Deaf-blind people read sign language by touch, with their fingers on the signer's hand. When no signer is there, they need a machine that forms the signs. A laboratory wants a tendon-driven, 3D-printed robotic left hand on an upright forearm for this. It builds the hands itself and fits each one to a single reader's desk, so base plates and screw lengths differ from site to site. A technician must be able to renew a worn tendon without breaking a glued joint. One switch must cut all motors.

| Need | Target or limit |
|---|---|
| Volume | 10 a year |
| Digits | all five bend separately; finger joints 80°, thumb joints 70° |
| Sideways movement | index and middle finger 12° each way, thumb 35° in all |
| Wrist | tilts 35° in any direction; turns 50° each way when upright |
| Load on the palm | 0.2 kg, at any tilt |
| Closing any digit | within 0.5 s |
| Push at any fingertip | 1 N for one second |
| Hand, heel to longest fingertip | 260 mm at most |
| Palm width without thumb | 105 mm at most |
| Forearm | within 110 x 110 mm |
| Height over all | 750 mm at most |
| Mass | 1.8 kg at most |
| Mounting | four M4 screws from below, on a 60 mm circle |
| Supply | 5 V DC, 40 W on average |
| Commands | from a host computer by USB |
| Surroundings | indoors, 15 to 25 °C |
| Cost of parts and bought work | 1,500 euros a hand |

**Design reasoning**

**Eleven motions and what they must push**

Five digits bend, three also move sideways, and the wrist moves three ways: eleven drives. Two loads matter. At the brief's 35° of tilt, 0.2 kg on the palm, 85 mm above the wrist's centre, makes 0.2 x 9.81 x 0.085 x sin 35° = 0.10 N m, and the hand's own weight comes on top. At the fingers, 1 N on the 97 mm middle finger makes 97 N mm at its knuckle.

If the drives may take a third of the cost aim, each may cost 500 / 11 = 45 euros. That means standard hobby servos: 55 g, 0.9 N m at stall on 5 V, 0.3 N m steady, 300°/s.

**Motors in the forearm**

Eight servos in the palm would put 0.44 kg on the wrist, more than twice the payload. Each case is also 36.7 mm deep, far too thick for a hand. So all eleven go into the forearm, and tendons in sheaths cross the wrist.

Two columns of servos side by side need 2 x 54.5 = 109 mm across their ears, but the 110 mm limit leaves 106 mm inside 2 mm walls. I stack eight in one column at 21 mm pitch, with outputs to left and right by turns. The three wrist servos stand above them. The forearm becomes 365 mm tall, which the height limit allows.

**A wrist with an open middle**

A serial wrist would carry two servos above the forearm, just where the sheaths must pass. A spherical parallel wrist keeps all three below. Three nested shafts turn three lower links, and three upper links join these to the hand's platform. All nine axes meet in one point, 61 mm above the forearm. The price is more joints and some sag.

The inner shaft has a 14 mm bore. Ten 2 mm sheaths stand in it on a 5.5 mm radius, with 1.4 mm between neighbours.

Each 20-tooth pinion drives a 30-tooth gear, so 180° of servo gives a collar ±60°. A collar gets 0.3 x 1.5 x 0.95 = 0.43 N m steady and 1.28 N m at peak. I estimate that it needs 0.40 N m at 40° of tilt with the payload. A 1:1 gear would give only 0.29 N m.

The shafts' walls are 1.5 to 1.7 mm and their journals run with 0.1 to 0.22 mm of play. They are therefore turned from bar and hobbed. The middle one is acetal, so that no nylon shaft runs in another. The outer one runs in a 6805 bearing.

**Pivots that carry moments**

The linkage holds the hand by tilting moments across its pivots, at worst about 0.79 N m by estimate. Each eye therefore has two flanged 6 x 10 x 3 bearings. At the platform their centres are 5.4 mm apart: 790 / 5.4 = 146 N each. At the knees they are only 4.2 mm apart, which makes 188 N, against a static rating of 218 N. The screws clamp steel on steel. Turned stainless axles and bushes have 14 mm flanges that spread the moment over the plastic. Links and platform are printed solid.

**One tendon to close, springs to open**

A second tendon in each digit would add five sheaths and leave only 0.3 mm between them in the shaft. Torsion springs straighten the joints instead, and square shoulders at the back stop them.

Closing a digit takes up to about 23 mm of tendon. A pulley of 7.4 mm radius would use the servo's whole 180° for that and take 0.6 s, which is too slow. With 12 mm the servo turns 111° in 0.37 s.

I assume that a sheath passes on 60% of the pull, and the drum and lined bend of the ring finger 80% of that. Its tendon then pulls 0.9 / 0.012 x 0.6 x 0.8 = 36 N. On a 4.5 mm arm this makes 0.16 N m, or 1.8 N at the tip, 89 mm away; the spring takes about 0.1 N of it when the finger is straight and 0.3 N when it is closed.

**Spreading, and a palm that folds**

Index and middle finger stand on round swivels, each pulled by a pair of lines. The pairs are stretched against themselves, so a side touch meets tension both ways. Pulley and swivel have the same 6.3 mm radius, so servo and finger turn by the same angle. These four sheaths are close-wound steel coil in nylon, which does not shorten. The thumb's carrier swings on a 25 mm boss and a coil spring draws it back.

Ring and little finger stand on two palm pieces that fold up to 30° about one diagonal M3 bolt. The tendons that bend these fingers cross the hinge on grooved drums and fold the palm too.

**Printing, and where it stops**

There are 51 different printed shapes. Even at 1,000 euros a mould, tooling would cost 5,100 euros a hand in the first year, so moulding is out.

PLA serves for the hand, links and outer shell. Working servos reach about 60 °C, where PLA softens, so the two housings round the wrist drive are ABS and the servo bed is nylon powder. Phalanges lie on their backs, with the layers along the finger. Way-holes for sheaths and lines must stay free of support, so support in the smaller palm pieces grows from the bed only, and in the palm it stands off the walls.

Prints do not locate the gears. The column that carries the inner shaft and the dowel holes at the seam are cut in one set-up. Each wrist servo floats 0.5 mm until a dowel in the lid has centred its pinion, and is then screwed tight.

**Heat, current and the foot**

A 40 mm fan moves 11 m³/h free. At half of that, 40 W warms the air by 40 / (0.00153 x 1,206) = 22 K, to 47 °C in the warmest room. Air enters through 3.6 mm slots at the foot and round the wrist drive.

The board is to carry the USB microcontroller and a 1.6 A resettable fuse for each drive, behind a 20 A main fuse. The rocker switch works two transistors that cut the servo rail. Leads from servos and fan plug into twelve headers behind a hatch. Of the controller, the model shows only the bare board and these headers.

At the foot, M4 cap nuts stop a screw that is too long before it reaches the board.

**Building and servicing it**

1. The bed gets its eight servos, pulleys and sheath adjusters, and slides into the shell.
2. The servo housing goes on top with the wrist servos. All this is lowered on the end cap and plugged in.
3. Pinions and the two inner shafts go in by turns, then the lid with the outer shaft.
4. The lower links are clamped on from the bottom up. The hand follows, still without its fingertips, and its knees are closed last.
5. Sheaths and tendons are threaded and set at the adjusters, the fingertips are glued on, then hatch and cover close.

A tendon is knotted in a pocket that opens on the back of the last phalanx, so it is renewed with the glued tip in place.

**Check against the brief**

- Digits: met; finger joints 90°, thumb joints 80°. How evenly the springs share the bend is to be tested.
- Sideways: met; ±15° for both fingers, 40° for the thumb.
- Wrist: to be tested with a finger guard on; the bare geometry gives 40° of tilt and ±60° of turn. Full tilt uses about 32° of a collar's range, so less turn remains there.
- 0.2 kg at any tilt: to be tested, guard included; 0.40 N m needed against 0.43 is a thin margin. If it fails, the wrist needs stronger servos.
- Closing: 0.37 s at no-load speed; to be tested against springs and friction.
- Fingertip push: about 1.5 N at the weakest finger, at peak torque; to be tested, since sheath friction is assumed.
- Hand: met; 230 mm with the palm's feet, 91 mm wide.
- Forearm: met; 90 x 90 mm with the inlet.
- Height: met; 678 mm.
- Mass: 1.3 kg by estimate, 605 g of it servos; to be weighed.
- Mounting (four M4 nuts on a 60 mm circle), 5 V supply and tendon renewal: met by layout.
- USB and single switch: not shown; the board's circuit has still to be drawn and tried.
- Average power of 40 W, and temperatures in a 25 °C room: to be tested.
- Volume: met; nothing needs a mould.
- Cost: not costed. Hobby servos, printing and standard bearings serve it, but the whole parts list, turned pieces included, must be priced before release.
- Reading by touch without harm: missed at the wrist, where a finger can be pinched; not shown at the digits and the folding palm.

Some weak spots stay open. The loaded hand sags by about 2°, and up to 4° in the worst direction; the laboratory must say whether signs still read. There are no brakes, so a tilted hand can sink when the switch is off: the wrist needs brakes or balancing springs. Only the controller keeps the tilt within 40°; the links touch at about 46°, and their strength there has to be worked out. Nothing senses touch, so 20 mm from its knuckle a closing middle finger can press with 0.9 / 0.012 x 0.6 x 0.0045 / 0.02 = 10 N when nearly straight, and harder once it is bent. The digits and the folding palm need a torque limit, tried with readers.

The open wrist I can't accept as it is: a reader can get a finger between the links, where a collar at its peak pushes with 1.28 / 0.03 = 43 N, 30 mm from its axis. Before release it needs a finger guard, a loose fabric sleeve on hoops from the forearm's lid to the palm, which must keep even a pressing finger off the links, yet leave the wrist its travel and load it so little that it still holds 0.2 kg at every tilt. The sleeve's fabric and cut and the places of its hoops have still to be worked out, and tried at full tilt and turn. The model doesn't have this guard yet; its wrist is still open.

design.py (build123d, millimetres) builds the pieces and their assembly, and ends with product, the parts list, where each made piece names the folder of its shop programs. Its other words: bodies: what moves as one, the first standing still; joins: how the copies of a body hold; joints: a tree, each at 0 in the pose drawn; loops: pins that close a linkage; couples: gears, screws, belts and cables; springs: their two ends; cables: drawn only; order: each copy with the way it comes from, and how far; show: about six seconds of the product at work; stands: false if it is held, hung or bolted down; mounted: what a wall, door or bench holds; yearly: how many are made in a year; spec: the ratings, loads, sizes and flows of such a product; drives: what moves each axis; tools: tool points with their payload. Part 1 of 4:

FILE: design.py
"""Tendon-driven printed left hand on a spherical parallel wrist: eleven servos in an upright forearm."""

import functools
import math

from build123d import *


ADD, CUT, KEEP = Mode.ADD, Mode.SUBTRACT, Mode.INTERSECT
FAR = 60  # a cut that goes right through
PLAY = 0.2  # between printed faces that slide
END_PLAY = 0.3  # of the two inner shafts of the wrist, under the outer one
RUNNING, OIL_GAP = 0.1, 0.05  # on a machined journal, and between greased thrust faces
LEAD_IN = 0.4
MAIN_GRIP, SHAFT_GRIP, PIVOT_GRIP = 0.08, 0.04, 0.05  # interference on machined seats: round the 6805, in it, round a pivot bearing or a pinion's dowel
M3_CLEAR = 3.2
PILOT = 2.3  # for a 2.9 thread-forming screw

HAND_LEAN = 3  # toward the thumb
HAND_ROLL = 2
INDEX_SPREAD = 2  # toward the thumb
MIDDLE_SPREAD = 7
CARRIER_SPREAD = 4.5

# Forearm. Its pieces are drawn square to its flat front wall.
FOREARM_TURN = -22
FOREARM_TOP = 365
WALL, EDGE_BREAK = 2, 0.6
FRONT_WALL = -35 - WALL
LOBES = [(-22.5, FRONT_WALL, 3), (-10, FRONT_WALL, 4), (2, -44, 14), (14, FRONT_WALL, 4), (37, FRONT_WALL, 3), (37, -28, 1), (48, -12, 28),
         (37, 22, 30), (13, 44, 5), (-25, 44, 7), (-46, 20, 30), (-41.5, -16, 10), (-27.5, -26.5, 3)]  # corners and their radii
GEAR_HOUSING_BOTTOM = FOREARM_TOP - 29
GEAR_HOUSING_LID = 3
BEVEL_AZIMUTH, BEVEL_RADIUS = 73, 33  # slope over the corner of the right-hand wrist servo
SERVO_HOUSING_BOTTOM = FOREARM_TOP - 90
SERVO_HOUSING_FLOOR = 3.4
END_CAP_TOP, END_CAP_FLOOR = 58, 4
COVER_SEAM = -9
TAB_WIDTH, TAB_DEPTH, TAB_LAP, TAB_GAP = 8, 8, 11.4, 0.3  # tongues for the side screws
SIDE_SCREW = 7.6  # from the seam
HOUSING_TABS = [(-33, -25.6), (34, 34), (-44, 29)]
# Three dowels, not the tongues, locate the gear housing. Their holes are reamed in one set-up with the column's bore below the seam,
# and from the axis of the main bearing above it
SEAM_DOWELS, SEAM_DOWEL, SEAM_INSET, SEAM_GRIP, SEAM_SLIP = [(-49, 1.4), (49, -15), (2, -46)], 3, 3.3, 0.03, 0.02
SEAM_SUNK, SEAM_SOCKET, SEAM_BOSS, SEAM_BOSS_LENGTH = 5, 8, 6.4, 9  # the depths of the holes below and above the seam
END_CAP_TABS, COVER_TAB = [(-47, 24), (-49, -2), (49, -2), (8, 50)], (2, -46)
SHELL_RIBS, RIB, RIB_BEYOND, RIB_RUN_OUT = [(-37, 10.6), (34.6, 10.6), (-3, 38.4)], 7.2, 6, 14
VENT_WIDTH, VENT_HEIGHT = 3.6, 22
BACK_VENTS = [(-18.5, 50), (-12, 50), (4.5, 50), (10.5, 50)]
FLANK_VENTS = [(22, 45), (27, 40), (32, 35), (-34, 45), (-41, 38), (-46, 30)]
COVER_VENTS = [(-19.5, -46), (-13.5, -46), (18, -46), (24, -46), (30, -46), (49, -15), (48, -22), (-47, -16), (-42, -23)]
# Air comes in at the foot of the forearm and round the wrist drive, passes all eleven servos, and leaves through the fan
SHELL_VENT_LEVELS, COVER_VENT_LEVELS, HOUSING_VENT_LEVELS = (88, 126), (76,), (293, 320)
GEAR_VENT_LEVEL, GEAR_VENT_HEIGHT, FLOOR_VENT = GEAR_HOUSING_BOTTOM + 12, 12, 16
FAN_AT, FAN_GRILLE = (-5.5, 38.5, 238), 5.4  # the middle of its outlet face; pitch of the slots
FAN_SIDE, FAN_THICK, FAN_HOLES, FAN_BORE, FAN_HUB, FAN_STRUT, FAN_BLADES = 40, 10, 32, 37.4, 21, 2, 7
# Four M4 screws from below go into cap nuts, which stop one that is too long. Each nut lies under a roof, clear of the board's tracks
MOUNT_CIRCLE, MOUNT_NUT, MOUNT_NUT_HEIGHT, MOUNT_DOME, MOUNT_THREAD = 60, 7, 8, 6.6, 4.8
MOUNT_BOSS, MOUNT_ROOF = 11.2, 1.6

# Standard servo, 55 g; the underside of its ears is z = 0 and its output is the z axis
SERVO_LENGTH, SERVO_WIDTH, SERVO_UP, SERVO_DOWN = 40.4, 20, 10, 26.7
SERVO_NOSE = 10.1  # from the output to the nearer end
SERVO_EARS, SERVO_EAR_THICK, SERVO_HOLES, SERVO_HOLES_ACROSS = 54.5, 2.5, 49.5, 10
SERVO_MID = SERVO_NOSE - SERVO_LENGTH / 2
SERVO_COLLAR, SPLINE_TOP = 11.6, 15.4
SERVO_COLLARS = [(0, 13), (-8, 10)]  # x and diameter of the two bosses on its top
SPLINE, SPLINE_ROOT, SPLINE_TEETH = 5.9, 5.3, 25  # 25T servo spline
SERVO_LEAD = 4 - SERVO_DOWN
LEAD_NOTCHES = [(3, 6.2), (4.4, 4.5)]  # depth and width of the way for a lead's strain relief, and for its bend
# A wrist servo floats in its pocket, on its wide ear holes, until the lid's dowel has centred its pinion; then its ears are screwed tight
SERVO_PLAY, CRADLE_WALL, CRADLE_CHEEK, CRADLE_END = 0.5, 1.8, 4, 7.6
CRADLE_FOOT, CRADLE_HEAD = 2.4, 10  # its end walls are thinner below the screws
WRIST_EARS = [(0, 1, 2, 3), (0, 1, 3), (0, 1, 2)]  # the holes that are screwed; the lowest servo's ears pass two corners of the others
HORN_DIAMETER, HORN_TOP, HORN_HOLES = 21, 16.6, 7.5
HUB_BOTTOM, HORN_HUB, HORN_THICK = 12.2, 8.5, 2.4
CROSS_SPAN, CROSS_ARM = 16, 5  # the cross horn under a pinion, with its arms clipped
# A pinion's screw bears on the seat. Its head lies just under the dowel, which therefore cannot drop out of the lid
PINION_HUB, PINION_SEAT, SPLINE_SCREW = 16.8, HORN_TOP + 8.4, 14
DOWEL, DOWEL_LENGTH, DOWEL_SEAT, DOWEL_BOSS, DOWEL_GAP = 6, 12, 5.4, 15, 0.8  # the top of each pinion runs on one

# Tendon drives
BED_MIDDLE, BED_THICK, BED_HALF = 4, 7, 28
BED_BOTTOM, BED_TOP = 49, 242
RAIL_BACK, RAIL_OUTSIDE = 15, 26.6  # the ribs behind the bed, which bear the tendons' pull
BED_SCREW_LEVELS = (75.5, 201.5)
FIRST_SERVO, SERVO_PITCH = 212, 21
TENDON_PLANE = 18.6  # in front of the bed
PULLEY_RADIUS, SPREAD_RADIUS = 12, 6.3  # to the middle of the line
PULLEY_RIM = PULLEY_RADIUS + 1
PULLEY_THICK, PULLEY_HUB, LINE_SCREW, SMALL_PILOT = 4, 7.4, 7, 1.75
SPREAD_HUB, SPREAD_GROOVE, SPREAD_WRAP = 10, 1.4, 45
GUARD_GAP, GUARD_WALL, GUARD_MOUTH, GUARD_FLOOR = 0.3, 1.1, 40, 12  # the gap round a pulley's rim is half a line's thickness
BAR_TOP, BAR_THICK, BAR_SCREWS, BAR_HEEL = 231, 8, 9, 9.5
BAR_STAGGER = {"thumb": 7.2, "little": 7.2}  # these two stand back; all adjusters are at least 7.5 apart, and a spanner reaches each from outside
ADJUSTER_THREAD, ADJUSTER_HEAD, ADJUSTER_SEAT, ADJUSTER_OUT = 10, 6, 5, 3  # it is drawn screwed out by the last
ADJUSTER_PILOT = 2.6  # an adjuster forms its own thread in the bar, whose grip keeps it set
TENDON, SHEATH = 0.6, 2  # braided line; nylon tube 2 x 1
# The four lines that spread the fingers have a short stroke. They are of thicker braid, and their sheaths are close-wound stainless coil
# in a clear nylon jacket, 2 x 1, which does not shorten. The adjusters stretch each pair against itself, to 10 N
SPREAD_LINE = 0.8
TENDON_HOLE, SHEATH_HOLE, SHEATH_SEAT = 1.4, 2.3, 2.6
SHEATH_BORE, SHEATH_BEND = 1, 6
STEP_BORE = SHEATH_BORE + PLAY  # a seat's step closes to the tube's bore as it prints, and so passes the line and bears the whole wall
TENDON_DRIVES = ["index spread", "middle spread", "index", "middle", "thumb spread", "ring", "thumb", "little"]  # from the top down
# line: its drive, its place in the sheath bar, its angle in the bundle, its place and row in the palm's base
LINES = {"thumb": ("thumb", -33.8, 162, -12.5, 1), "thumb spread": ("thumb spread", -31.4, 198, -7.5, 0), "index": ("index", -23.9, 234, -2.5, 0),
         "index left": ("index spread", -16.4, 126, -7.5, 1), "index right": ("index spread", -3.8, 90, -2.5, 1),
         "middle left": ("middle spread", 3.8, 270, 2.5, 0), "middle right": ("middle spread", 16.4, 342, 12.5, 0),
         "middle": ("middle", 23.9, 306, 7.5, 0), "ring": ("ring", 31.4, 54, 2.5, 1), "little": ("little", 33.8, 18, 12.5, 1)}

# Wrist drive
MODULE, GEAR_TEETH, PINION_TEETH, BACKLASH = 1, 30, 20, 0.2
GEAR_DISTANCE = MODULE * (GEAR_TEETH + PINION_TEETH) / 2
GEAR_WIDTH, GEAR_PITCH = 7, 8.2
TOP_GEAR = FOREARM_TOP - 14.6  # its underside
PINION_RISE = 27.6  # from the servo's ears to the teeth
MAIN_BEARING = (25, 37, 7)  # 6805
MAIN_BEARING_BOTTOM = FOREARM_TOP - 5
JOURNAL, COLUMN = 6.4, 22.6  # the inner shaft's foot and the column that carries it
# Play of each inner shaft's journal in the next shaft. The steel ring of the main bearing keeps the outer shaft's bore from growing,
# so the middle shaft loses 0.04 to the press fit and 0.1 more at 60 C.
JOURNAL_PLAY = {"top": RUNNING, "middle": 0.22}
# leg: shaft's outside and bore, collar's outside, radius of its screws, its platform pivot's azimuth, its servo's side and shift
LEGS = {"top": (17.4, 14, 31, 14.4, -150, 161, -12), "middle": (21.2, 18, 33.2, 15, 90, 36, -10.5), "bottom": (24.8, 21.8, 36, 17.4, -30, -90, -3)}

# Wrist linkage; its pieces are drawn about the wrist centre, where all nine axes meet
WRIST_CENTRE = FOREARM_TOP + 61
LOWER_ARC = 60  # the upper links span 90
COLLAR_TOP, COLLAR_HEIGHT, COLLAR_PITCH = -30, 9.2, 9.6
COLLAR_LUG, COLLAR_SEAT, COLLAR_SLIT = 4, 3.3, 0.1  # the screws draw the slit shut
LUG_BEVEL = 1.4  # on the lugs of the top collar, over which the upper links pass
KEY_WIDTH, KEY_DEPTH, KEY_HEIGHT, KEY_SLOT, KEY_INSET = 2.8, 1.4, 7, 3, 0.35  # in a closed slot of the shaft
UPPER_THICK, UPPER_WIDTH, LOWER_THICK, LINK_EYE, LINK_GAP = 6, 8, 5.5, 16.6, 0.3
LINK_FLARE, KNEE_FLARE = 16, 11  # an upper link widens toward its eyes over these lengths
KNEE_RADIUS, PIVOT_RADIUS = 29.3, 15.9  # to the inner faces of an upper link
ELBOW_CHAMFER, ELBOW_TAPER, ELBOW_FILLET = 6, 1.7, 8
KEEL, KEEL_CREST = [(15.9, 10), (12, 14.5), (10.5, 21), (7, 26.5), (6.5, 29.3)], 2.4  # a ridge inside the elbow, which is bent in its own plane
# leg: width of the arm at its knee and at its collar, and its thickness there
ARMS = {"top": (9.4, 9.4, 7.5), "middle": (LINK_EYE, LINK_EYE, 6), "bottom": (LINK_EYE, 12, 7.5)}
FOOT_RADIUS, RISER_THICK = 25, 7.6
RISERS = {"middle": 19.3, "bottom": 19.8}  # the inner faces with which these arms pass the lugs of the collars above
# The linkage carries the hand as tilting moments across its pivots, so each pivot has two bearings, one in either end of the eye
PIVOT_BEARING, BEARING_FLANGE, BEARING_FLANGE_THICK, BEARING_INNER_RING = (6, 10, 3), 11.2, 0.6, 7  # MF106ZZ
SPACER_OUTSIDE = 8  # between the inner rings
FLANGE_RELIEF, FLANGE_RELIEF_DEPTH = 11.6, 0.3  # an eye's second bearing stops on the spacer and its flange stands free, so the print's length does not preload the pair
EYE_NOSE, EYE_NOSE_LENGTH = 14, 1.2  # the eye at the platform is longer, and reaches into it
# The screw of a pivot clamps steel on steel. At the platform the bearings sit on an axle. At a knee, which is closed last and sideways,
# they sit on a sleeve and stand on a bush. Axle and bush have a flange, glued in, that spreads the tilting moment over the plastic
AXLE_FLANGE, AXLE_FLANGE_THICK, AXLE_STEP, AXLE_SHANK, AXLE_SHANK_LENGTH, AXLE_BORE = 14, 0.8, 0.2, 4.4, 2, 3.1
AXLE_FIT, AXLE_LEAD_IN = 0.01, 0.3
WASHER_THICK, PIVOT_SCREW = 0.5, 16  # ISO 7089 and ISO 7380, M3
PLATFORM_BOTTOM, PLATFORM_TOP, PLATFORM_BORE, LUG_INSIDE = 0.2, 9.2, 17, 8.6
YOKE_BASE_TOP, YOKE_TOP, YOKE_WAIST = 14.6, 21, 14.5
YOKE_SCREWS = [(12, azimuth) for azimuth in (60, 120, 240, 300)]
YOKE_PILOT_DEPTH = 8  # blind, so that the lugs stay whole behind the axles' flanges
POST_INSIDE, POST_OUTSIDE = 16.7, 24.5
POST_SCREWS = [(x, y) for x in (-19.8, 19.8) for y in (-4.5, 4.5)]
POST_SCREW_SEAT = 19.2

# Palm; x across, z up from the wrist centre, the open side toward -y
PALM_FRONT, PALM_BACK, PALM_FLOOR = -9, 10.2, 6.6
PALM_BASE, PALM_BASE_TOP = 37.5, 42
LINE_ROWS = (-5.5, 3.6)  # the two rows of sheaths in the base
BASE_HOLE, BASE_SEAT = 7.5, 5.5  # the length of their holes, and the depth at which the sheath that spreads the thumb ends
SHIELD_HOLES = [(-28, 39.5), (-25, 39), (23.5, 40.5), (25, 78), (-32, 104.5), (-30.5, 133.5)]  # for a palm shield, which is not fitted
CLEAT_AT, CLEAT_PITCH, CLEAT_LEAN = (23.5, 48), 5.5, 23
FLOOR_SLOT = (28.5, 71)
PALM_SEAM = (0.8, 1, 64)  # width, depth, and the height at which it crosses the rim
FOLD_AT, FOLD_ANGLE, FOLD_RADIUS = (7.7, 112), 45, 5.75
FOLD_WALL, FOLD_START, FOLD_END = 10.2, -13.2, 30.9
FOLD_NUT, FOLD_BOLT, FOLD_RANGE = -18.5, 60, 30
FOLD_EYE = 7.6  # round the bolt at its nut
FOLD_HEAD = FOLD_NUT - 4.8 + FOLD_BOLT  # where the bolt's head bears
DRUM_GROOVE = 0.6
# A sheath ends in the plane of its drum's groove and points along the tangent. Beyond the drum a piece of the same tube lines the bend.
DRUM_ENTRY, DRUM_EXIT, DRUM_RUN = 45, 16, 6  # slopes against the palm's plane; from the sheath's end to the drum
FOLD_LINERS = {"ring": (6, -18), "little": (5, 8)}  # chord, and lean at the far end
FOLDS = {"ring": (-12.9, -5.2, 5.2, 12.7, -9), "little": (13.1, 19.8, 24.3, 30.6, 27.5)}  # along the bolt: ear, window, ear; the spring's place
ROOT_RADIUS = 7.3
SWIVEL_RADIUS, SWIVEL_SPIGOT = 6.8, 6
SPREAD_DEPTH = 4.2  # the spreading lines pull close to the floor that bears the swivels
TAIL_END, TAIL_PEG = -11, -9.6
TAIL_SHIFT = {"index": 2, "middle": 0}
# the block under which a spreading line's sheath ends, and its lean toward the little finger
SEAT_BLOCKS = {"index left": (-44.4, 132.4, -35), "index right": (-27.2, 135.6, -12), "middle left": (-23.2, 135.6, 0), "middle right": (-6, 133.4, 28)}
# The seat itself points along its swivel's tangent, so that the line runs straight: its lean, and the free run to the swivel
SEATS = {"index left": (-12, 5.8), "index right": (-28, 7.5), "middle left": (10, 7), "middle right": (-5, 6.5)}
GUIDES = {"ring": (3.4, 86, -35), "little": (10.5, 80.5, 25)}  # blocks that hold these two sheaths down on the floor
SPRING_POSTS = {"index": (-24, 110), "middle": (-23.5, 120.5), "thumb": (-8.5, 99.5)}
# tension spring: wire, outside, coils, stretch as fitted, peg, depth in the palm
COILS = {"index": (0.4, 3.5, 34, 5, 2.2, 4), "middle": (0.4, 3.5, 18, 3.6, 2.2, 4), "thumb": (0.6, 4.2, 50, 15, 2.8, -0.8)}

# Thumb; carrier and base are drawn about the carrier's pivot
CARRIER_AT, CARRIER_BOSS, CARRIER_REACH, CARRIER_SPIGOT = (-21, 53), 12.5, 48.5, 9
CARRIER_PEG = (9.7, -2.4)  # behind the boss, where the spring has the same lever at both ends of the swing
TIE_SCREW, TIE_HOLE = (-24, 7.5), (-10, -1)
THUMB_HINGE, THUMB_RADIUS = -17.7, 6.5
THUMB_EARS = (11.4, 18.7, 29.7, 38, 34)  # along the pin: ear, window, ear; the spring's place
THUMB_PIN, THUMB_PIN_FOOT = 35, 6.6

# Digits. A phalanx has its pin on x, its length along z and its palm side toward -y.
PIN, PIN_TIGHT, PIN_FREE = 3, 2.98, 3.3  # ISO 8745: the grooved end bites into one cheek, the plain end sits in the other
PIN_FORWARD = 1  # the pins lie in front of the middle
CHEEK_PLAY, STOP_PLAY, NOSE_RELIEF = 0.3, 0.15, 0.25
CHEEK_EDGE = 0.9  # two beads
CHANNEL, CHANNEL_FRONT, WINDOW_END = 4.4, -3.4, 3
TENDON_DEPTH = CHANNEL_FRONT + 0.5
TIP_SPIGOT, TIP_SPIGOT_LENGTH, TIP_FLAT = 7, 2.4, 2.6  # the flat clocks the tip
KNOT_ROOM, KNOT_BELOW, KNOT_LINE = 2.6, 2, -0.6  # a pocket in the back of the last phalanx
# root: centre of the round base; knuckle: from there to the first pin; full: thickness over width; widths: of each piece from end to end
DIGITS = {
    "index": dict(root=(-38.5, 139), lean=INDEX_SPREAD, knuckle=11, lengths=(41, 24.5, 12.5, 13), radii=(6.4, 6.2, 5.4), tongues=(8, 8.4, 7), pins=(14, 14, 12),
                  full=0.92, widths=((15.5, 16.5, 15.5), (15, 14.5, 14), (13.5, 13.5, 13))),
    "middle": dict(root=(-14, 141), lean=MIDDLE_SPREAD, knuckle=13.5, lengths=(42, 24, 13.5, 17.5), radii=(7, 6.8, 6.1), tongues=(8.6, 9, 7.6), pins=(16, 16, 14),
                   full=0.92, widths=((16.5, 18, 16.5), (16, 15.5, 15.5), (15, 15, 14.5))),
    "ring": dict(root=(10, 139), lean=4, knuckle=9.5, lengths=(37.5, 22, 12.5, 17), radii=(6.2, 6, 5.3), tongues=(7.6, 8, 7), pins=(14, 14, 12),
                 full=0.92, widths=((15.5, 16, 15), (14.5, 14, 13.5), (13, 13, 12))),
    "little": dict(root=(32, 129.5), lean=-0.5, knuckle=8.5, lengths=(34.5, 20, 11, 11.5), radii=(5.8, 5.7, 4.8), tongues=(7.4, 7, 7), pins=(12, 12, 12),
                   full=0.96, widths=((14, 14, 13.5), (12, 12, 12), (11.5, 11.5, 11))),
    "thumb": dict(root=(-77, 91.5), lean=52, knuckle=0, lengths=(35, 14, 18.5), radii=(7, 6.4), tongues=(10, 10), pins=(18, 18),
                  full=0.84, widths=((20, 21, 22, 20, 19), (18.5, 19, 19.5))),
}
FINGERS = ["index", "middle", "ring", "little"]
# torsion spring: wire, radius of the coil, turns, pitch, the leg behind the pin, the leg beyond it, preload in degrees
# Closed, none is bent to more than 1230 MPa, half the wire's strength. A tendon starts all joints of its digit at 1.5 to 2 N.
FINGER_SPRING = (0.5, 2.25, 7, 0.52, 9.5, 5.5, 40)
KNUCKLE_SPRING = (0.6, 3.4, 6, 0.62, 9.5, 6.5, 45)
HINGE_SPRING = (*KNUCKLE_SPRING[:4], 9, 7.5, 55)  # at the thumb's base
FOLD_SPRING = (0.7, 2.3, 4, 0.72, 9, 7.5, 15)
KNUCKLE_SLOT, KNUCKLE_RELIEF = 4.6, 1.6
SPRING_SLEEVE, SPRING_SLEEVE_LENGTH = 5.6, 4.2  # centres a wide coil on its pin

# Controller and supply
BOARD_LEVEL, BOARD_THICK = 16, 1.6
BOARD_BACK, BOARD_CLIPS = 19, (-12, 20)  # its back edge slides into two grooved posts
BOARD_OUTLINE = [(-19, -32, 2), (10, -32, 2), (12, -33, 2), (33, -33, 2), (33, BOARD_BACK, 2), (-32, BOARD_BACK, 2), (-32, -15, 2), (-19, -26, 2)]
BOARD_HOLES, BOARD_RESTS = [(-22, -14.6), (9.2, 2.4)], [(1.8, -19.6), (22.5, -27.5)]
HEADERS = [(9.4 - 5.08 * k, y) for y in (-12.2, -27) for k in range(6)]  # right behind the hatch; three pins at 2.54: ground, 5 V, signal
HEADER_PITCH, PLUG_HEIGHT, CONTACT = 2.54, 14, 6
TERMINAL_AT, TERMINAL_PITCH, TERMINAL_ENTRY = (-25, 11.5), 5.08, 5  # its mouths face +y
GATE_TERMINAL_AT, GATE_TERMINAL_ENTRY = (28.5, 14.9), 3  # for the switch; its mouths face -x
USB_AT, USB_WINDOW = (22.5, BOARD_LEVEL + 7.5), (14, 13)  # x and height; takes a Mini-B plug
INLET_AT, INLET_LEVEL, INLET_SCREWS = (-8, 50), 22, 25  # XT60 panel plug
SWITCH_AT, SWITCH_LEVEL = (27, 39), BOARD_LEVEL + 16


def sin(angle):
    return math.sin(math.radians(angle))


def cos(angle):
    return math.cos(math.radians(angle))


def polar(radius, angle, z=0.0):
    return Vector(radius * cos(angle), radius * sin(angle), z)


def leaning(x, z, lean, y=0.0):
    """A frame in the palm whose z leans toward the thumb."""
    return Location((x, y, z), (0, -lean, 0))


def spot(frame, x=0.0, y=0.0, z=0.0):
    return (frame * Pos(x, y, z)).position


def heading(frame, x=0.0, y=0.0, z=0.0):
    return spot(frame, x, y, z) - frame.position


def facing(origin, z_dir, x_dir=None):
    return Plane(origin, x_dir=x_dir, z_dir=z_dir).location


FRONTAL = Plane(origin=(0, 0, 0), x_dir=(1, 0, 0), z_dir=(0, -1, 0))  # sketches in x and z
SAGITTAL = Plane.YZ


# Features: each acts on the piece that is being built.

def contour(corners):
    """A sketch through corners (x, y) or (x, y, radius)."""
    points = [c[:2] for c in corners]
    turning = sum(a[0] * b[1] - a[1] * b[0] for a, b in zip(points, points[1:] + points[:1]))
    with BuildSketch() as sketch:
        Polygon(*(points if turning > 0 else points[::-1]), align=None)
        for corner in corners:
            if len(corner) > 2:
                fillet(sketch.vertices().sort_by_distance((*corner[:2], 0))[0], corner[2])
    return sketch.sketch


def slab(shape, low, high, plane=Plane.XY, mode=ADD):
    """A sketch, or a list of corners, extruded between two heights over a plane."""
    sketch = contour(shape) if isinstance(shape, list) else shape
    extrude(plane.offset(low).location * sketch, amount=high - low, dir=plane.z_dir, mode=mode)


def plate(shape, front, back, mode=ADD):
    """A sketch in x and z, extruded between two values of y."""
    slab(shape, -back, -front, FRONTAL, mode)


def block(xs, ys, zs, at=Location(), mode=ADD):
    with Locations(at * Pos(min(xs), min(ys), min(zs))):
        Box(abs(xs[1] - xs[0]), abs(ys[1] - ys[0]), abs(zs[1] - zs[0]), align=Align.MIN, mode=mode)


def rod(start, end, diameter, at=Location(), mode=ADD):
    start, end = Vector(start), Vector(end)
    with Locations(at * facing((start + end) / 2, end - start)):
        Cylinder(diameter / 2, (end - start).length, mode=mode)


def hole(start, end, diameter, at=Location()):
    rod(start, end, diameter, at, CUT)


def round_body(profile, at=Location(), mode=ADD):
    """A profile (radius, z) revolved about the frame's z."""
    revolve(at * FRONTAL.location * contour(profile), axis=Axis(at.position, heading(at, z=1)), mode=mode)


def hexagon(across_flats, low, high, at=Location(), mode=ADD):
    slab([tuple(polar(across_flats / 2 / cos(30), 60 * k))[:2] for k in range(6)], low, high, Plane(at), mode)


def seat_bore(diameter, depth, at, lead_in=LEAD_IN):
    """A seat below the frame's z = 0, with a lead-in."""
    r = diameter / 2
    round_body([(0, 1), (r + lead_in, 1), (r + lead_in, 0), (r, -lead_in), (r, -depth), (0, -depth)], at, CUT)


def tunnel(way, diameter=SHEATH_HOLE):
    """A smooth bend through (point, direction) pairs."""
    path = Edge.make_spline([point for point, _ in way], [direction.normalized() for _, direction in way])
    add(Solid.sweep(Face(Wire.make_circle(diameter / 2, Plane(way[0][0], z_dir=way[0][1]))), path), mode=CUT)


def countersink(at):
    """For a 2.5 countersunk screw through a wall."""
    round_body([(0, 1), (3.6, 1), (1.4, -1.2), (1.4, -WALL - 0.6), (0, -WALL - 0.6)], at * Rot(0, 0, 45), CUT)


# Forearm

@functools.cache
def lobes(inset=0.0):
    """The forearm's section."""
    with BuildSketch() as section:
        add(contour(LOBES))
        if inset:
            offset(amount=-inset)
    return section.sketch


def on_wall(near, z):
    """A frame on the forearm's skin, z outward and y up."""
    outside = Vector(*near)
    point = lobes().wire().closest_points(outside)[0]
    normal = (outside - point).normalized()
    return facing(point + Vector(0, 0, z), normal, Vector(0, 0, 1).cross(normal))


def tab(near, root, seam, way, gap=0.1):
    """A rib inside the wall that runs on past the seam (way 1: upward) and takes a side screw."""
    frame = on_wall(near, seam)
    with BuildPart() as tongue:
        block((-TAB_WIDTH / 2, TAB_WIDTH / 2), (0, way * TAB_LAP), (-TAB_DEPTH, 0), frame)
        slab(lobes(WALL + gap), seam - FAR, seam + FAR, mode=KEEP)
        slab([(way * (TAB_LAP - 2.4), 0), (way * TAB_LAP, 0), (way * TAB_LAP, -WALL - 1.4), (way * (TAB_LAP - 2.4), -WALL + 0.4)], -FAR, FAR, Plane(frame * SAGITTAL.location), CUT)
        block((-TAB_WIDTH / 2, TAB_WIDTH / 2), (root - seam, 0), (-TAB_DEPTH, -WALL + 0.6), frame)
        hole((0, way * SIDE_SCREW, 0), (0, way * SIDE_SCREW, -TAB_DEPTH), 1.9, frame)
    add(tongue.part)


def seam_mouth(near, way):
    """On the seam of the two housings, with z out of the lower one (way 1) or out of the upper one, and x toward the wall."""
    wall = on_wall(near, GEAR_HOUSING_BOTTOM)
    return facing(spot(wall, z=-SEAM_INSET), (0, 0, way), heading(wall, z=1))


def seam_bosses(way, diameter, depth):
    """For the dowels. Each runs out into the wall at 45 degrees, and so prints without support."""
    for mouth in (seam_mouth(near, way) for near in SEAM_DOWELS):
        half, wall = SEAM_BOSS / 2, SEAM_INSET - WALL / 2
        with BuildPart() as boss:
            rod((0, 0, 0), (0, 0, -FAR), SEAM_BOSS)
            block((0, wall), (-half, half), (-FAR, 0))
            plate([(-half, 0), (wall, 0), (wall, -SEAM_BOSS_LENGTH - half - wall), (-half, -SEAM_BOSS_LENGTH)], -FAR, FAR, KEEP)
        add(mouth * boss.part)
        seat_bore(diameter, depth, mouth, 0.3)


def vent(at, height, depth=WALL + 0.6):
    """An upright slot with pointed ends, too narrow for a finger."""
    w, h = VENT_WIDTH / 2, height / 2
    slab([(0, -h - w), (w, -h), (w, h), (0, h + w), (-w, h), (-w, -h)], -depth, 1, Plane(at), CUT)


def vents(columns, levels, height=VENT_HEIGHT):
    for near in columns:
        for z in levels:
            vent(on_wall(near, z), height)


def lead_notch(servo, depth):
    """Lets a servo's lead and its strain relief pass as the case slides in."""
    for deep, wide in LEAD_NOTCHES:
        block((SERVO_NOSE, SERVO_NOSE + deep), (-wide / 2, wide / 2), (-depth, 0), servo, CUT)


def tier(leg):
    """0 for the top collar, whose shaft is the innermost and whose gear is the lowest."""
    return list(LEGS).index(leg)


def gear_level(leg):
    return TOP_GEAR - (2 - tier(leg)) * GEAR_PITCH


def wrist_servo(leg):
    side, shift = LEGS[leg][5:]
    output = polar(math.sqrt(GEAR_DISTANCE ** 2 - shift ** 2), side) + polar(shift, side + 90, gear_level(leg) - PINION_RISE)
    return Location(output, (0, 0, side - 90))


def tendon_servo(k):
    """They lie across the bed, with their outputs to the left and to the right by turns."""
    side = 1 if k % 2 else -1
    return facing((BED_MIDDLE - side * SERVO_MID, 0, FIRST_SERVO - k * SERVO_PITCH), (0, -1, 0), (side, 0, 0))


def adjuster_place(name):
    """On top of the sheath bar."""
    return Vector(BED_MIDDLE + LINES[name][1], BAR_STAGGER.get(name, 0) - TENDON_PLANE, BAR_TOP)


def dowel_mouth(leg):
    """On the end of the boss over a pinion, with z downward."""
    x, y, _ = wrist_servo(leg).position
    return facing((x, y, gear_level(leg) + GEAR_WIDTH + DOWEL_GAP), (0, 0, -1))


EAR_HOLES = [(SERVO_MID + x * SERVO_HOLES / 2, y * SERVO_HOLES_ACROSS / 2) for y in (1, -1) for x in (-1, 1)]
LEAD_DROP = SERVO_NOSE + 5  # where a wrist servo's lead goes through the floor
HOUSING_SCREWS = [on_wall(near, GEAR_HOUSING_BOTTOM - SIDE_SCREW) for near in HOUSING_TABS]
END_CAP_SCREWS = [on_wall(near, END_CAP_TOP + SIDE_SCREW) for near in END_CAP_TABS]
HATCH_SCREW = on_wall(COVER_TAB, END_CAP_FLOOR + SIDE_SCREW)
COVER_SCREWS = [on_wall(COVER_TAB, END_CAP_TOP + SIDE_SCREW), *(facing((x, FRONT_WALL, BAR_TOP - BAR_THICK / 2), (0, -1, 0)) for x in (-16, 20))]
BED_SCREWS = [facing((x, 0, z), (0, -1, 0)) for x, _ in SHELL_RIBS[:2] for z in BED_SCREW_LEVELS]
BAR_SEAT = 5  # of its screws, behind the bed's face
BAR_FIXINGS = [facing((BED_MIDDLE + x, BAR_SEAT, BED_TOP - 4.5), (0, 1, 0)) for x in (-BAR_SCREWS, BAR_SCREWS)]
MOUNTS = [Location(polar(MOUNT_CIRCLE / 2, 45 + 90 * k, END_CAP_FLOOR), (0, 0, 180 + 90 * k)) for k in range(4)]  # a nut's slot opens along x
INLET, SWITCH = on_wall(INLET_AT, INLET_LEVEL), on_wall(SWITCH_AT, SWITCH_LEVEL) * Rot(0, 0, 90)
FAN = facing(FAN_AT, (0, -1, 0), (1, 0, 0))
FAN_PAD = max(corner[1] for corner in LOBES) - FAN_AT[1]
FAN_CORNERS = [(x * FAN_HOLES / 2, y * FAN_HOLES / 2) for x in (-1, 1) for y in (-1, 1)]
FAN_SCREWS = [FAN * Pos(x, y, -FAN_PAD) * Rot(180, 0, 0) for x, y in FAN_CORNERS]
COLUMN_TOP = gear_level("top") - OIL_GAP


def make_gear_housing():
    top, seat = FOREARM_TOP, MAIN_BEARING[1]
    bevel = facing(polar(BEVEL_RADIUS, BEVEL_AZIMUTH, top), polar(1, BEVEL_AZIMUTH, 1))
    with BuildPart() as room:
        slab(lobes(WALL), GEAR_HOUSING_BOTTOM, top - GEAR_HOUSING_LID)
        block((-FAR, FAR), (-FAR, FAR), (-WALL, FAR), bevel, CUT)
    with BuildPart() as skin:
        slab(lobes(), GEAR_HOUSING_BOTTOM, top)
        chamfer(skin.faces().sort_by(Axis.Z)[-1].edges(), EDGE_BREAK)
    with BuildPart() as housing:
        add(skin.part)
        add(room.part, mode=CUT)
        for leg in LEGS:  # a boss for each pinion's dowel, with a rib to the wall
            x, y, end = dowel_mouth(leg).position
            rod((x, y, end), (x, y, top), DOWEL_BOSS)
            block((GEAR_DISTANCE, FAR), (-1.5, 1.5), (end, top), Rot(0, 0, math.degrees(math.atan2(y, x))))
        add(skin.part, mode=KEEP)
        for near in HOUSING_TABS:
            tab(near, top - 1, GEAR_HOUSING_BOTTOM, -1, TAB_GAP)
        block((-FAR, FAR), (-FAR, FAR), (0, FAR), bevel, CUT)
        rod((0, 0, MAIN_BEARING_BOTTOM - 2), (0, 0, top), seat + 6)
        for leg in LEGS:
            seat_bore(DOWEL - PIVOT_GRIP, DOWEL_SEAT, dowel_mouth(leg))
        seam_bosses(-1, SEAM_DOWEL + SEAM_SLIP, SEAM_SOCKET)
        vents(BACK_VENTS[:2] + FLANK_VENTS[3:5], [GEAR_VENT_LEVEL], GEAR_VENT_HEIGHT)
        seat_bore(seat - MAIN_GRIP, top - MAIN_BEARING_BOTTOM, Pos(0, 0, top))
        hole((0, 0, MAIN_BEARING_BOTTOM - 0.6), (0, 0, top), seat - 3)
        hole((0, 0, top - 8), (0, 0, top), MODULE * GEAR_TEETH - 0.6)  # a lip over the top gear keeps the three shafts in
    return housing.part


def make_servo_housing():
    floor = SERVO_HOUSING_BOTTOM + SERVO_HOUSING_FLOOR
    shaft, bore = LEGS["top"][:2]
    long, wide = SERVO_LENGTH / 2 + SERVO_PLAY, SERVO_WIDTH / 2 + SERVO_PLAY
    servos = [(wrist_servo(leg), floor - wrist_servo(leg).position.Z) for leg in LEGS]
    with BuildPart() as cradles:  # a wall under each ear, with two cheeks round the case's corners and a rib to the outside
        for servo, drop in servos:
            for end in (-1, 1):
                at = servo * Pos(SERVO_MID + end * long, 0, 0)
                wall = [(0, 0), (CRADLE_END, 0), (CRADLE_END, -CRADLE_HEAD), (CRADLE_FOOT, CRADLE_FOOT - CRADLE_END - CRADLE_HEAD), (CRADLE_FOOT, drop), (0, drop)]
                slab([(end * x, z) for x, z in wall], CRADLE_WALL - wide, wide - CRADLE_WALL, Plane(at * FRONTAL.location))
                block((-end * CRADLE_CHEEK, end * CRADLE_WALL), (-wide - CRADLE_WALL, wide + CRADLE_WALL), (drop, -CRADLE_HEAD), at)
                block((0, end * CRADLE_WALL), (0, wide + 15), (drop, 0), at)
        slab(lobes(WALL / 2), floor, GEAR_HOUSING_BOTTOM, mode=KEEP)
    with BuildPart() as housing:
        slab(lobes(), SERVO_HOUSING_BOTTOM, GEAR_HOUSING_BOTTOM)
        slab(lobes(WALL), floor, GEAR_HOUSING_BOTTOM, mode=CUT)
        add(cradles.part)
        seam_bosses(1, SEAM_DOWEL - SEAM_GRIP, SEAM_SUNK)
        for servo, drop in servos:
            block((SERVO_MID - long, SERVO_MID + long), (-wide, wide), (drop, FAR), servo, CUT)
            block((SERVO_MID - SERVO_EARS / 2 - SERVO_PLAY, SERVO_MID + SERVO_EARS / 2 + SERVO_PLAY), (-wide, wide), (0, FAR), servo, CUT)
        rod((0, 0, floor), (0, 0, COLUMN_TOP), COLUMN)
        seat_bore(shaft + RUNNING, JOURNAL + 1, Pos(0, 0, COLUMN_TOP))
        round_body([(0, COLUMN_TOP), (bore / 2, COLUMN_TOP), (bore / 2, floor + 4), (bore / 2 + 2, SERVO_HOUSING_BOTTOM), (0, SERVO_HOUSING_BOTTOM)], mode=CUT)
        for (servo, drop), screwed in zip(servos, WRIST_EARS):
            for x, y in (EAR_HOLES[k] for k in screwed):
                hole((x, y, 0), (x, y, -9), PILOT, servo)
                hole((x, y, 0), (x, y, FAR), 7.4, servo)  # room for the washer
            lead_notch(servo, -drop)
            block((LEAD_DROP - 4.6, LEAD_DROP + 4.4), (-2.25, 2.25), (drop - SERVO_HOUSING_FLOOR, 0), servo, CUT)  # passes the plug
            for x in (-1, 1):
                hole((SERVO_MID + x * long / 2, 0, drop - SERVO_HOUSING_FLOOR), (SERVO_MID + x * long / 2, 0, drop), FLOOR_VENT, servo)
        for x, y in SHELL_RIBS:
            hole((x, y, SERVO_HOUSING_BOTTOM), (x, y, floor), M3_CLEAR)
            hole((x, y, floor), (x, y, COLUMN_TOP), 6.2)
        for screw in HOUSING_SCREWS:
            countersink(screw)
        vents(BACK_VENTS, HOUSING_VENT_LEVELS)
    return housing.part


def make_forearm_shell():
    bottom, top = END_CAP_TOP, SERVO_HOUSING_BOTTOM
    low, high = BED_SCREW_LEVELS[0] + RIB_BEYOND, BED_SCREW_LEVELS[1] - RIB_BEYOND
    with BuildPart() as room:
        slab(lobes(WALL), bottom, top)
        for x, y in SHELL_RIBS[:2]:  # each rib runs out into the wall between the screws of the bed
            inner, outer = (x + math.copysign(1, x) * reach for reach in (-RIB / 2, RIB))
            for end, screw, slope in ((bottom, low, 1), (top, high, -1)):
                plate([(inner, end), (inner, screw), (outer, screw + slope * RIB_RUN_OUT), (outer, end)], y - RIB / 2, y + RIB / 2, CUT)
    with BuildPart() as shell:
        slab(lobes(), bottom, top)
        add(room.part, mode=CUT)
        block((-FAR, FAR), (-FAR, COVER_SEAM), (bottom, top), mode=CUT)
        (x, y), (fan_x, face, fan_z), half = SHELL_RIBS[2], FAN_AT, FAN_SIDE / 2
        back = face + FAN_PAD
        slab([(face, fan_z - half), (back, fan_z - half - FAN_PAD), (back, fan_z + half), (face, fan_z + half)], fan_x - half, fan_x + half, SAGITTAL)  # the fan's pad
        slab([(face, fan_z + half), (back, fan_z + half), (back, top), (y - RIB / 2, top), (y - RIB / 2, fan_z + half + 4)], x - RIB / 2, x + RIB / 2, SAGITTAL)
        slab(lobes(), bottom, top, mode=KEEP)
        for k in range(-3, 4):
            vent(FAN * Pos(k * FAN_GRILLE, 0, 0), 2 * math.sqrt((FAN_BORE / 2) ** 2 - (k * FAN_GRILLE) ** 2) - VENT_WIDTH, FAN_PAD + 1)
        for screw in FAN_SCREWS:
            hole((0, 0, 0), (0, 0, -FAN_PAD), 4.4, screw)
        for x, y in SHELL_RIBS:
            hole((x, y, top), (x, y, top - 12), PILOT)
        for screw in BED_SCREWS:
            hole((0, 0, -BED_THICK), (0, 0, -BED_THICK - 7.2), PILOT, screw)
        vents(BACK_VENTS + FLANK_VENTS, SHELL_VENT_LEVELS)
        for screw in END_CAP_SCREWS:
            countersink(screw)
    return shell.part


def front_wall(bottom, top):
    slab(lobes(), bottom, top)
    slab(lobes(WALL), bottom, top, mode=CUT)
    block((-FAR, FAR), (COVER_SEAM - 2 * PLAY, FAR), (bottom, top), mode=CUT)


def make_forearm_cover():
    """It opens on the tendon drives."""
    with BuildPart() as cover:
        front_wall(END_CAP_TOP, SERVO_HOUSING_BOTTOM - 2 * PLAY)
        for screw in COVER_SCREWS:
            countersink(screw)
        vents(COVER_VENTS, COVER_VENT_LEVELS)
    return cover.part


def make_board_hatch():
    """It opens on the fuse, and lets the board out."""
    (x, z), (wide, high) = USB_AT, USB_WINDOW
    with BuildPart() as hatch:
        front_wall(END_CAP_FLOOR, END_CAP_TOP)
        tab(COVER_TAB, END_CAP_TOP - 12, END_CAP_TOP, 1)
        countersink(HATCH_SCREW)
        block((x - wide / 2, x + wide / 2), (FRONT_WALL - 1, FRONT_WALL + 3), (z - high / 2, z + high / 2), mode=CUT)
    return hatch.part


def make_end_cap():
    with BuildPart() as cap:
        slab(lobes(), 0, END_CAP_TOP)
        chamfer(cap.faces().sort_by(Axis.Z)[0].edges(), EDGE_BREAK)
        slab(lobes(WALL), END_CAP_FLOOR, END_CAP_TOP, mode=CUT)
        block((-FAR, FAR), (-FAR, COVER_SEAM), (END_CAP_FLOOR, END_CAP_TOP), mode=CUT)
        for near in END_CAP_TABS:
            tab(near, END_CAP_FLOOR, END_CAP_TOP, 1)
        tab(COVER_TAB, 1, END_CAP_FLOOR, 1)
        for x in BOARD_CLIPS:
            groove = BOARD_LEVEL + BOARD_THICK + PLAY
            profile = [(-2.2, END_CAP_FLOOR), (4, END_CAP_FLOOR), (4, groove + 2), (-1.6, groove + 2), (-1.6, groove + 0.5), (-1, groove), (END_PLAY, groove), (END_PLAY, BOARD_LEVEL), (-2.2, BOARD_LEVEL)]
            slab([(BOARD_BACK + y, z) for y, z in profile], x - 4, x + 4, SAGITTAL)
        for x, y in BOARD_HOLES:
            rod((x, y, END_CAP_FLOOR), (x, y, BOARD_LEVEL), 7)
            hole((x, y, BOARD_LEVEL), (x, y, 1.2), PILOT)
        for x, y in BOARD_RESTS:
            rod((x, y, END_CAP_FLOOR), (x, y, BOARD_LEVEL), 5)
        for mount in MOUNTS:
            room, slot = MOUNT_NUT_HEIGHT + PLAY, MOUNT_NUT + PLAY
            rod((0, 0, 0), (0, 0, room + MOUNT_ROOF), MOUNT_BOSS, mount)
            block((0, MOUNT_NUT / 2), (-MOUNT_BOSS / 2, MOUNT_BOSS / 2), (0, room + MOUNT_ROOF), mount)
            hexagon(slot, 0, room, mount, CUT)
            block((0, MOUNT_BOSS / 2), (-slot / 2, slot / 2), (0, room), mount, CUT)
            hole((0, 0, 0), (0, 0, -END_CAP_FLOOR), 4.5, mount)
        block((-8, 8), (END_CAP_FLOOR - INLET_LEVEL, INLET_SCREWS / 2 + 4.5), (-8, -1), INLET)
        block((-4.4, 4.4), (-8.2, 8.2), (-10, 1), INLET, CUT)
        for y in (-INLET_SCREWS / 2, INLET_SCREWS / 2):
            hole((0, y, 0), (0, y, -8), PILOT, INLET)
        high, wide = ROCKER_SWITCH_CUT_L + PLAY, ROCKER_SWITCH_CUT_W
        block((-high / 2, high / 2), (-wide / 2, wide / 2), (-4, 1), SWITCH, CUT)
    return cap.part


def make_servo_bed():
    half, last = SERVO_LENGTH / 2 + 0.25, FIRST_SERVO - (len(TENDON_DRIVES) - 1) * SERVO_PITCH
    with BuildPart() as bed:
        block((BED_MIDDLE - BED_HALF, BED_MIDDLE + BED_HALF), (0, BED_THICK), (BED_BOTTOM, BED_TOP))
        for side in (-1, 1):
            rail = [(0, last - 5), (RAIL_BACK, last + 10), (RAIL_BACK, BED_TOP - 12), (BED_THICK, BED_TOP), (0, BED_TOP)]
            slab(rail, *sorted(BED_MIDDLE + side * x for x in (half, RAIL_OUTSIDE)), SAGITTAL)
        for screw in BED_SCREWS:
            x, _, z = screw.position
            block((BED_MIDDLE, x + math.copysign(3.8, x)), (0, BED_THICK), (z - 6, z + 6))
            hole((0, 0, 0), (0, 0, -BED_THICK), M3_CLEAR, screw)
        block((BED_MIDDLE - half, BED_MIDDLE + half), (0, BED_THICK), (last - SERVO_WIDTH / 2 - 0.3, FIRST_SERVO + SERVO_WIDTH / 2 + 0.3), mode=CUT)
        for k in range(len(TENDON_DRIVES)):
            with Locations(tendon_servo(k)):
                with Locations(*EAR_HOLES):
                    Hole(PILOT / 2, BED_THICK + 1.5)
            lead_notch(tendon_servo(k), RAIL_BACK)
        for screw in BAR_FIXINGS:
            hole((0, 0, 0), (0, 0, -BAR_SEAT), M3_CLEAR, screw)
            hole((0, 0, 0), (0, 0, BED_THICK), 6, screw)
    return bed.part

def make_sheath_bar():
    """The sheaths end in its adjusters; below it the bare tendons run to their pulleys."""
    bottom, front = BAR_TOP - BAR_THICK, FRONT_WALL + WALL
    with BuildPart() as bar:
        half = [(14, 0), (14, -10.8), (27, -10.8), (30, -8), (37.2, -8), (37.2, -13.4), (34.4, -20.6), (24, -26), (24, front), (12, front), (10, -25)]
        slab([(BED_MIDDLE + x, y) for x, y in half] + [(BED_MIDDLE - x, y) for x, y in half[::-1]], bottom, BAR_TOP)
        block((BED_MIDDLE - half[0][0], BED_MIDDLE + half[0][0]), (-BAR_HEEL, 0), (bottom, BED_TOP))
        for name in LINES:
            hole((0, 0, 0), (0, 0, -BAR_THICK), ADJUSTER_PILOT, Pos(adjuster_place(name)))
        for screw in BAR_FIXINGS:
            hole((0, 0, 0), (0, 0, -BAR_SEAT - BAR_HEEL), PILOT, screw)
        for screw in COVER_SCREWS[1:]:
            hole((0, 0, 0), (0, 0, -10), 1.9, screw)
    return bar.part


def line_groove(radius, middle, at=Location(), line=TENDON):
    """A vee groove that carries a line at this radius."""
    root = radius - line / 2 - 0.05
    round_body([(root, middle - 0.35), (root + 1.5, middle - 1.4), (root + 1.5, middle + 1.4), (root, middle + 0.35)], at, CUT)


SPLINE_CORNERS = [tuple(polar((SPLINE, SPLINE_ROOT)[k % 2] / 2, 180 * k / SPLINE_TEETH))[:2] for k in range(2 * SPLINE_TEETH)]


def spline_teeth(low, mode=ADD):
    slab(SPLINE_CORNERS, low, SPLINE_TOP, mode=mode)


def make_tendon_pulley():
    top = HORN_TOP + PULLEY_HUB
    with BuildPart() as pulley:
        rod((0, 0, HORN_TOP), (0, 0, HORN_TOP + PULLEY_THICK), 2 * PULLEY_RIM)
        rod((0, 0, HORN_TOP), (0, 0, top), HORN_DIAMETER)
        line_groove(PULLEY_RADIUS, TENDON_PLANE)
        hole((0, 0, HORN_TOP), (0, 0, top), 6.5)
        for x, y in ((-HORN_HOLES, 0), (HORN_HOLES, 0), (0, LINE_SCREW)):
            hole((x, y, HORN_TOP), (x, y, top), SMALL_PILOT)
        block((-1.2, 1.2), (PULLEY_RADIUS - 2.4, PULLEY_RADIUS + 2), (TENDON_PLANE - 0.4, top), mode=CUT)  # the line climbs here to its screw, and is tied round it
    return pulley.part


def make_pulley_guard():
    """It keeps a slack line in the groove. The servo's collar centres it, and two of the ear screws hold it."""
    inside, top = PULLEY_RIM + GUARD_GAP, HORN_TOP + PULLEY_THICK
    with BuildPart() as guard:
        rod((0, 0, SERVO_UP + PLAY), (0, 0, top), 2 * (inside + GUARD_WALL))
        hole((0, 0, GUARD_FLOOR), (0, 0, top), 2 * inside)
        slab([(0, 0), *(tuple(polar(FAR, side * GUARD_MOUTH))[:2] for side in (-1, 1))], GUARD_FLOOR, top, mode=CUT)
        block((SERVO_NOSE + 0.3, SERVO_MID + SERVO_EARS / 2 + 0.6), (-8, 8), (SERVO_EAR_THICK, GUARD_FLOOR))
        for x, diameter in SERVO_COLLARS:
            hole((x, 0, SERVO_UP), (x, 0, GUARD_FLOOR), diameter + PLAY)
        for x, y in EAR_HOLES[1::2]:
            hole((x, y, SERVO_EAR_THICK), (x, y, GUARD_FLOOR), M3_CLEAR)
    return guard.part


def spread_climb(side):
    """Where a line leaves a spread pulley's groove for its screw."""
    return polar(SPREAD_RADIUS + 0.6, 90 - side * (90 - SPREAD_WRAP))


def make_spread_pulley():
    """Each of its two lines is tied round a screw of its own."""
    top, low, high = HORN_TOP + SPREAD_HUB, TENDON_PLANE - SPREAD_GROOVE / 2, TENDON_PLANE + SPREAD_GROOVE / 2
    with BuildPart() as pulley:
        rod((0, 0, HORN_TOP), (0, 0, top), HORN_DIAMETER)
        with BuildSketch(Plane.XY.offset(low)):
            Circle(HORN_DIAMETER)
            Circle(SPREAD_RADIUS - SPREAD_LINE / 2, mode=CUT)
            Rectangle(4.8, FAR, mode=CUT)  # the horn's screws pass here
        extrude(amount=SPREAD_GROOVE, mode=CUT)
        hole((0, 0, HORN_TOP), (0, 0, top), 6.5)
        for side in (-1, 1):
            hole((0, side * HORN_HOLES, HORN_TOP), (0, side * HORN_HOLES, top), SMALL_PILOT)
            hole((side * LINE_SCREW, 0, high), (side * LINE_SCREW, 0, top), SMALL_PILOT)
            hole((0, 0, high), (0, 0, top), 1.8, Pos(spread_climb(side)))
    return pulley.part


def involute_teeth(count):
    """Module 1, 20 degrees; a tooth points along x."""
    pitch = MODULE * count / 2
    base, root, tip = pitch * cos(20), pitch - 1.25 * MODULE, pitch + MODULE

    def half_tooth(radius):
        pressure = math.acos(min(base / radius, 1))
        return math.degrees((math.pi * MODULE - BACKLASH) / 4 / pitch + math.tan(math.radians(20)) - math.radians(20) - math.tan(pressure) + pressure)

    radii = (base, pitch, tip)
    with BuildSketch() as teeth:
        with BuildLine():
            for k in range(count):
                at = 360 * k / count
                rise, fall = ([polar(r, at + side * half_tooth(r)) for r in radii] for side in (-1, 1))
                Line(polar(root, at - half_tooth(base)), rise[0])
                ThreePointArc(*rise)
                Line(rise[2], fall[2])
                ThreePointArc(*fall)
                Polyline(fall[0], polar(root, at + half_tooth(base)), polar(root, at + 360 / count - half_tooth(base)))
        make_face()
    return teeth.sketch


def make_pinion():
    """A cross horn drives it; its top runs on a dowel in the gear housing."""
    top, bottom = PINION_RISE + GEAR_WIDTH, HORN_TOP - HORN_THICK
    with BuildPart() as pinion:
        slab(involute_teeth(PINION_TEETH), PINION_RISE, top)
        rod((0, 0, bottom), (0, 0, PINION_RISE), PINION_HUB)
        for turn in (0, 90):
            block((-FAR, FAR), (-CROSS_ARM / 2, CROSS_ARM / 2), (bottom, HORN_TOP), Rot(0, 0, turn), CUT)
        hole((0, 0, bottom), (0, 0, HORN_TOP), HORN_HUB + 2 * PLAY)
        hole((0, 0, bottom), (0, 0, top), M3_CLEAR)
        seat_bore(DOWEL + RUNNING, top - PINION_SEAT, Pos(0, 0, top))
    return pinion.part


def collar_levels(leg):
    top = COLLAR_TOP - tier(leg) * COLLAR_PITCH
    return top - COLLAR_HEIGHT, top


def shaft_steps(leg):
    """Diameter and upper end of a shaft's shoulder, journal and neck. The journals end below the collars that squeeze the shaft round them."""
    outside, level = LEGS[leg][0], gear_level(leg)
    bearing_top = MAIN_BEARING_BOTTOM + MAIN_BEARING[2]
    shoulder = {"top": GEAR_PITCH - OIL_GAP, "middle": GEAR_PITCH - END_PLAY, "bottom": MAIN_BEARING_BOTTOM - level}[leg]
    journal = MAIN_BEARING[0] + SHAFT_GRIP if leg == "bottom" else list(LEGS.values())[tier(leg) + 1][1] - JOURNAL_PLAY[leg]
    return [(min(outside + 3.4, MODULE * (GEAR_TEETH - 2.6)), shoulder), (journal, bearing_top - level + {"top": 6, "middle": -3, "bottom": 0}[leg]), (outside, WRIST_CENTRE + collar_levels(leg)[1] - level)]


def shaft_foot(leg):
    """How far a shaft reaches below its gear."""
    return JOURNAL if leg == "top" else 0


def key_slot(leg):
    """The centres of its two round ends."""
    bottom = WRIST_CENTRE + collar_levels(leg)[0] - gear_level(leg)
    return bottom + KEY_INSET, bottom + KEY_HEIGHT - KEY_INSET


def gear_shaft(leg):
    """A hollow shaft with its gear below and a slot for its link's key above; z = 0 is the gear's underside."""
    (collar, shoulder), (journal, end), (outside, top) = ((d / 2, z) for d, z in shaft_steps(leg))
    bore, foot = LEGS[leg][1] / 2, -shaft_foot(leg)
    with BuildPart() as shaft:
        slab(involute_teeth(GEAR_TEETH), 0, GEAR_WIDTH)
        round_body([(0, foot), (outside - LEAD_IN, foot), (outside, foot + LEAD_IN), (outside, 1), (collar, 1), (collar, shoulder), (journal, shoulder), (journal, end),
                    (outside, end + LEAD_IN), (outside, top - LEAD_IN), (outside - LEAD_IN, top), (0, top)])
        round_body([(0, foot), (bore + LEAD_IN, foot), (bore, foot + LEAD_IN), (bore, top - LEAD_IN), (bore + LEAD_IN, top), (0, top)], mode=CUT)
        with BuildSketch(SAGITTAL):
            SlotCenterPoint((0, sum(key_slot(leg)) / 2), (0, key_slot(leg)[1]), KEY_SLOT)
        extrude(amount=FAR, mode=CUT)
    return shaft.part


def make_inner_shaft():
    return gear_shaft("top")


def make_middle_shaft():
    return gear_shaft("middle")


def make_outer_shaft():
    return gear_shaft("bottom")


def make_controller_board():
    with BuildPart() as board:
        slab(BOARD_OUTLINE, 0, BOARD_THICK)
        for x, y in BOARD_HOLES:
            hole((x, y, 0), (x, y, BOARD_THICK), M3_CLEAR)
        with Locations(*[(x, y + k * HEADER_PITCH, BOARD_THICK) for x, y in HEADERS for k in (-1, 0, 1)]):
            Hole(0.5, BOARD_THICK)
    return board.part


# Wrist linkage

KNEE = Rot(0, 180 - LOWER_ARC, 0)  # in a lower link: z runs out along the knee's axis
KNEE_INSIDE = KNEE_RADIUS + UPPER_THICK + LINK_GAP
KNEE_OUTSIDE = KNEE_INSIDE + LOWER_THICK
KNEE_FACE = KNEE * facing((0, 0, KNEE_INSIDE), (0, 0, -1))
EYES = {"pivot": UPPER_THICK + EYE_NOSE_LENGTH, "knee": UPPER_THICK}  # their lengths
SPACERS = {joint: length - 2 * (PIVOT_BEARING[2] - BEARING_FLANGE_THICK) for joint, length in EYES.items()}
AXLE_SUNK = {joint: length - UPPER_THICK - LINK_GAP + BEARING_FLANGE_THICK + AXLE_STEP + AXLE_FLANGE_THICK for joint, length in EYES.items()}  # to the floor under the flange
KNEE_SEAT = KNEE_INSIDE + AXLE_SUNK["knee"] + AXLE_SHANK_LENGTH


def half_collar(leg, side):
    """Half a collar with its two lugs, on the +x or the -x side."""
    (_, _, outside, screws, *_), (bottom, top) = LEGS[leg], collar_levels(leg)
    rod((0, 0, bottom), (0, 0, top), outside)
    block((0, side * COLLAR_LUG), (-screws - COLLAR_LUG, screws + COLLAR_LUG), (bottom, top))
    if leg == "top":
        tip = screws + COLLAR_LUG + 1
        round_body([(outside / 2 + PLAY, top), (tip, top), (tip, top - LUG_BEVEL)], mode=CUT)
    block((side * COLLAR_SLIT, -side * FAR), (-FAR, FAR), (bottom, top), mode=CUT)
    for y in (-screws, screws):
        seat = facing((side * COLLAR_LUG, y, (bottom + top) / 2), (side, 0, 0), (0, 0, 1))
        hole((0, 0, 0), (0, 0, -COLLAR_LUG), M3_CLEAR, seat)
        if side > 0:
            hole((0, 0, COLLAR_SEAT - COLLAR_LUG), (0, 0, 20), 6, seat)
        else:
            hexagon(5.8, 0, 20, seat, CUT)


def collar_bore(leg):
    seat_bore(LEGS[leg][0], COLLAR_HEIGHT + 1, facing((0, 0, collar_levels(leg)[0]), (0, 0, -1), (0, 1, 0)))


def axle_seat(joint, at):
    """Below the frame's z = 0."""
    hole((0, 0, 1), (0, 0, -AXLE_SUNK[joint]), AXLE_FLANGE + 2 * LINK_GAP, at)
    hole((0, 0, 0), (0, 0, -AXLE_SUNK[joint] - AXLE_SHANK_LENGTH), AXLE_SHANK + OIL_GAP, at)


def pivot_steps(piece):
    """A steel piece of a pivot: its diameters and their lengths from the foot up, and its bore. A journal ends short, so that the screw clamps the inner rings."""
    bore, _, width = PIVOT_BEARING
    foot = [(AXLE_SHANK, AXLE_SHANK_LENGTH), (AXLE_FLANGE, AXLE_FLANGE_THICK), (BEARING_INNER_RING, AXLE_STEP)]
    journal = (bore - AXLE_FIT, width - PLAY)
    return {"axle": ([*foot, (journal[0], width + SPACERS["pivot"] + journal[1])], AXLE_BORE), "spacer": ([(SPACER_OUTSIDE, SPACERS["pivot"])], bore + RUNNING),
            "bush": (foot, AXLE_BORE), "sleeve": ([journal, (SPACER_OUTSIDE, SPACERS["knee"]), journal], AXLE_BORE)}[piece]


def pivot_piece(piece):
    """Its foot is z = 0. A journal has a lead-in."""
    steps, bore = pivot_steps(piece)
    profile, z = [(bore / 2, 0)], 0
    for diameter, length in steps:
        profile += [(diameter / 2, z), (diameter / 2, z + length)]
        z += length
    with BuildPart() as body:
        round_body([*profile, (bore / 2, z)])
        for end in (0, -1):
            if steps[end][0] == PIVOT_BEARING[0] - AXLE_FIT:
                chamfer(body.faces().sort_by(Axis.Z)[end].outer_wire().edges(), AXLE_LEAD_IN)
    return body.part


def make_pivot_axle():
    return pivot_piece("axle")


def make_pivot_spacer():
    return pivot_piece("spacer")


def make_knee_bush():
    return pivot_piece("bush")


def make_knee_sleeve():
    return pivot_piece("sleeve")
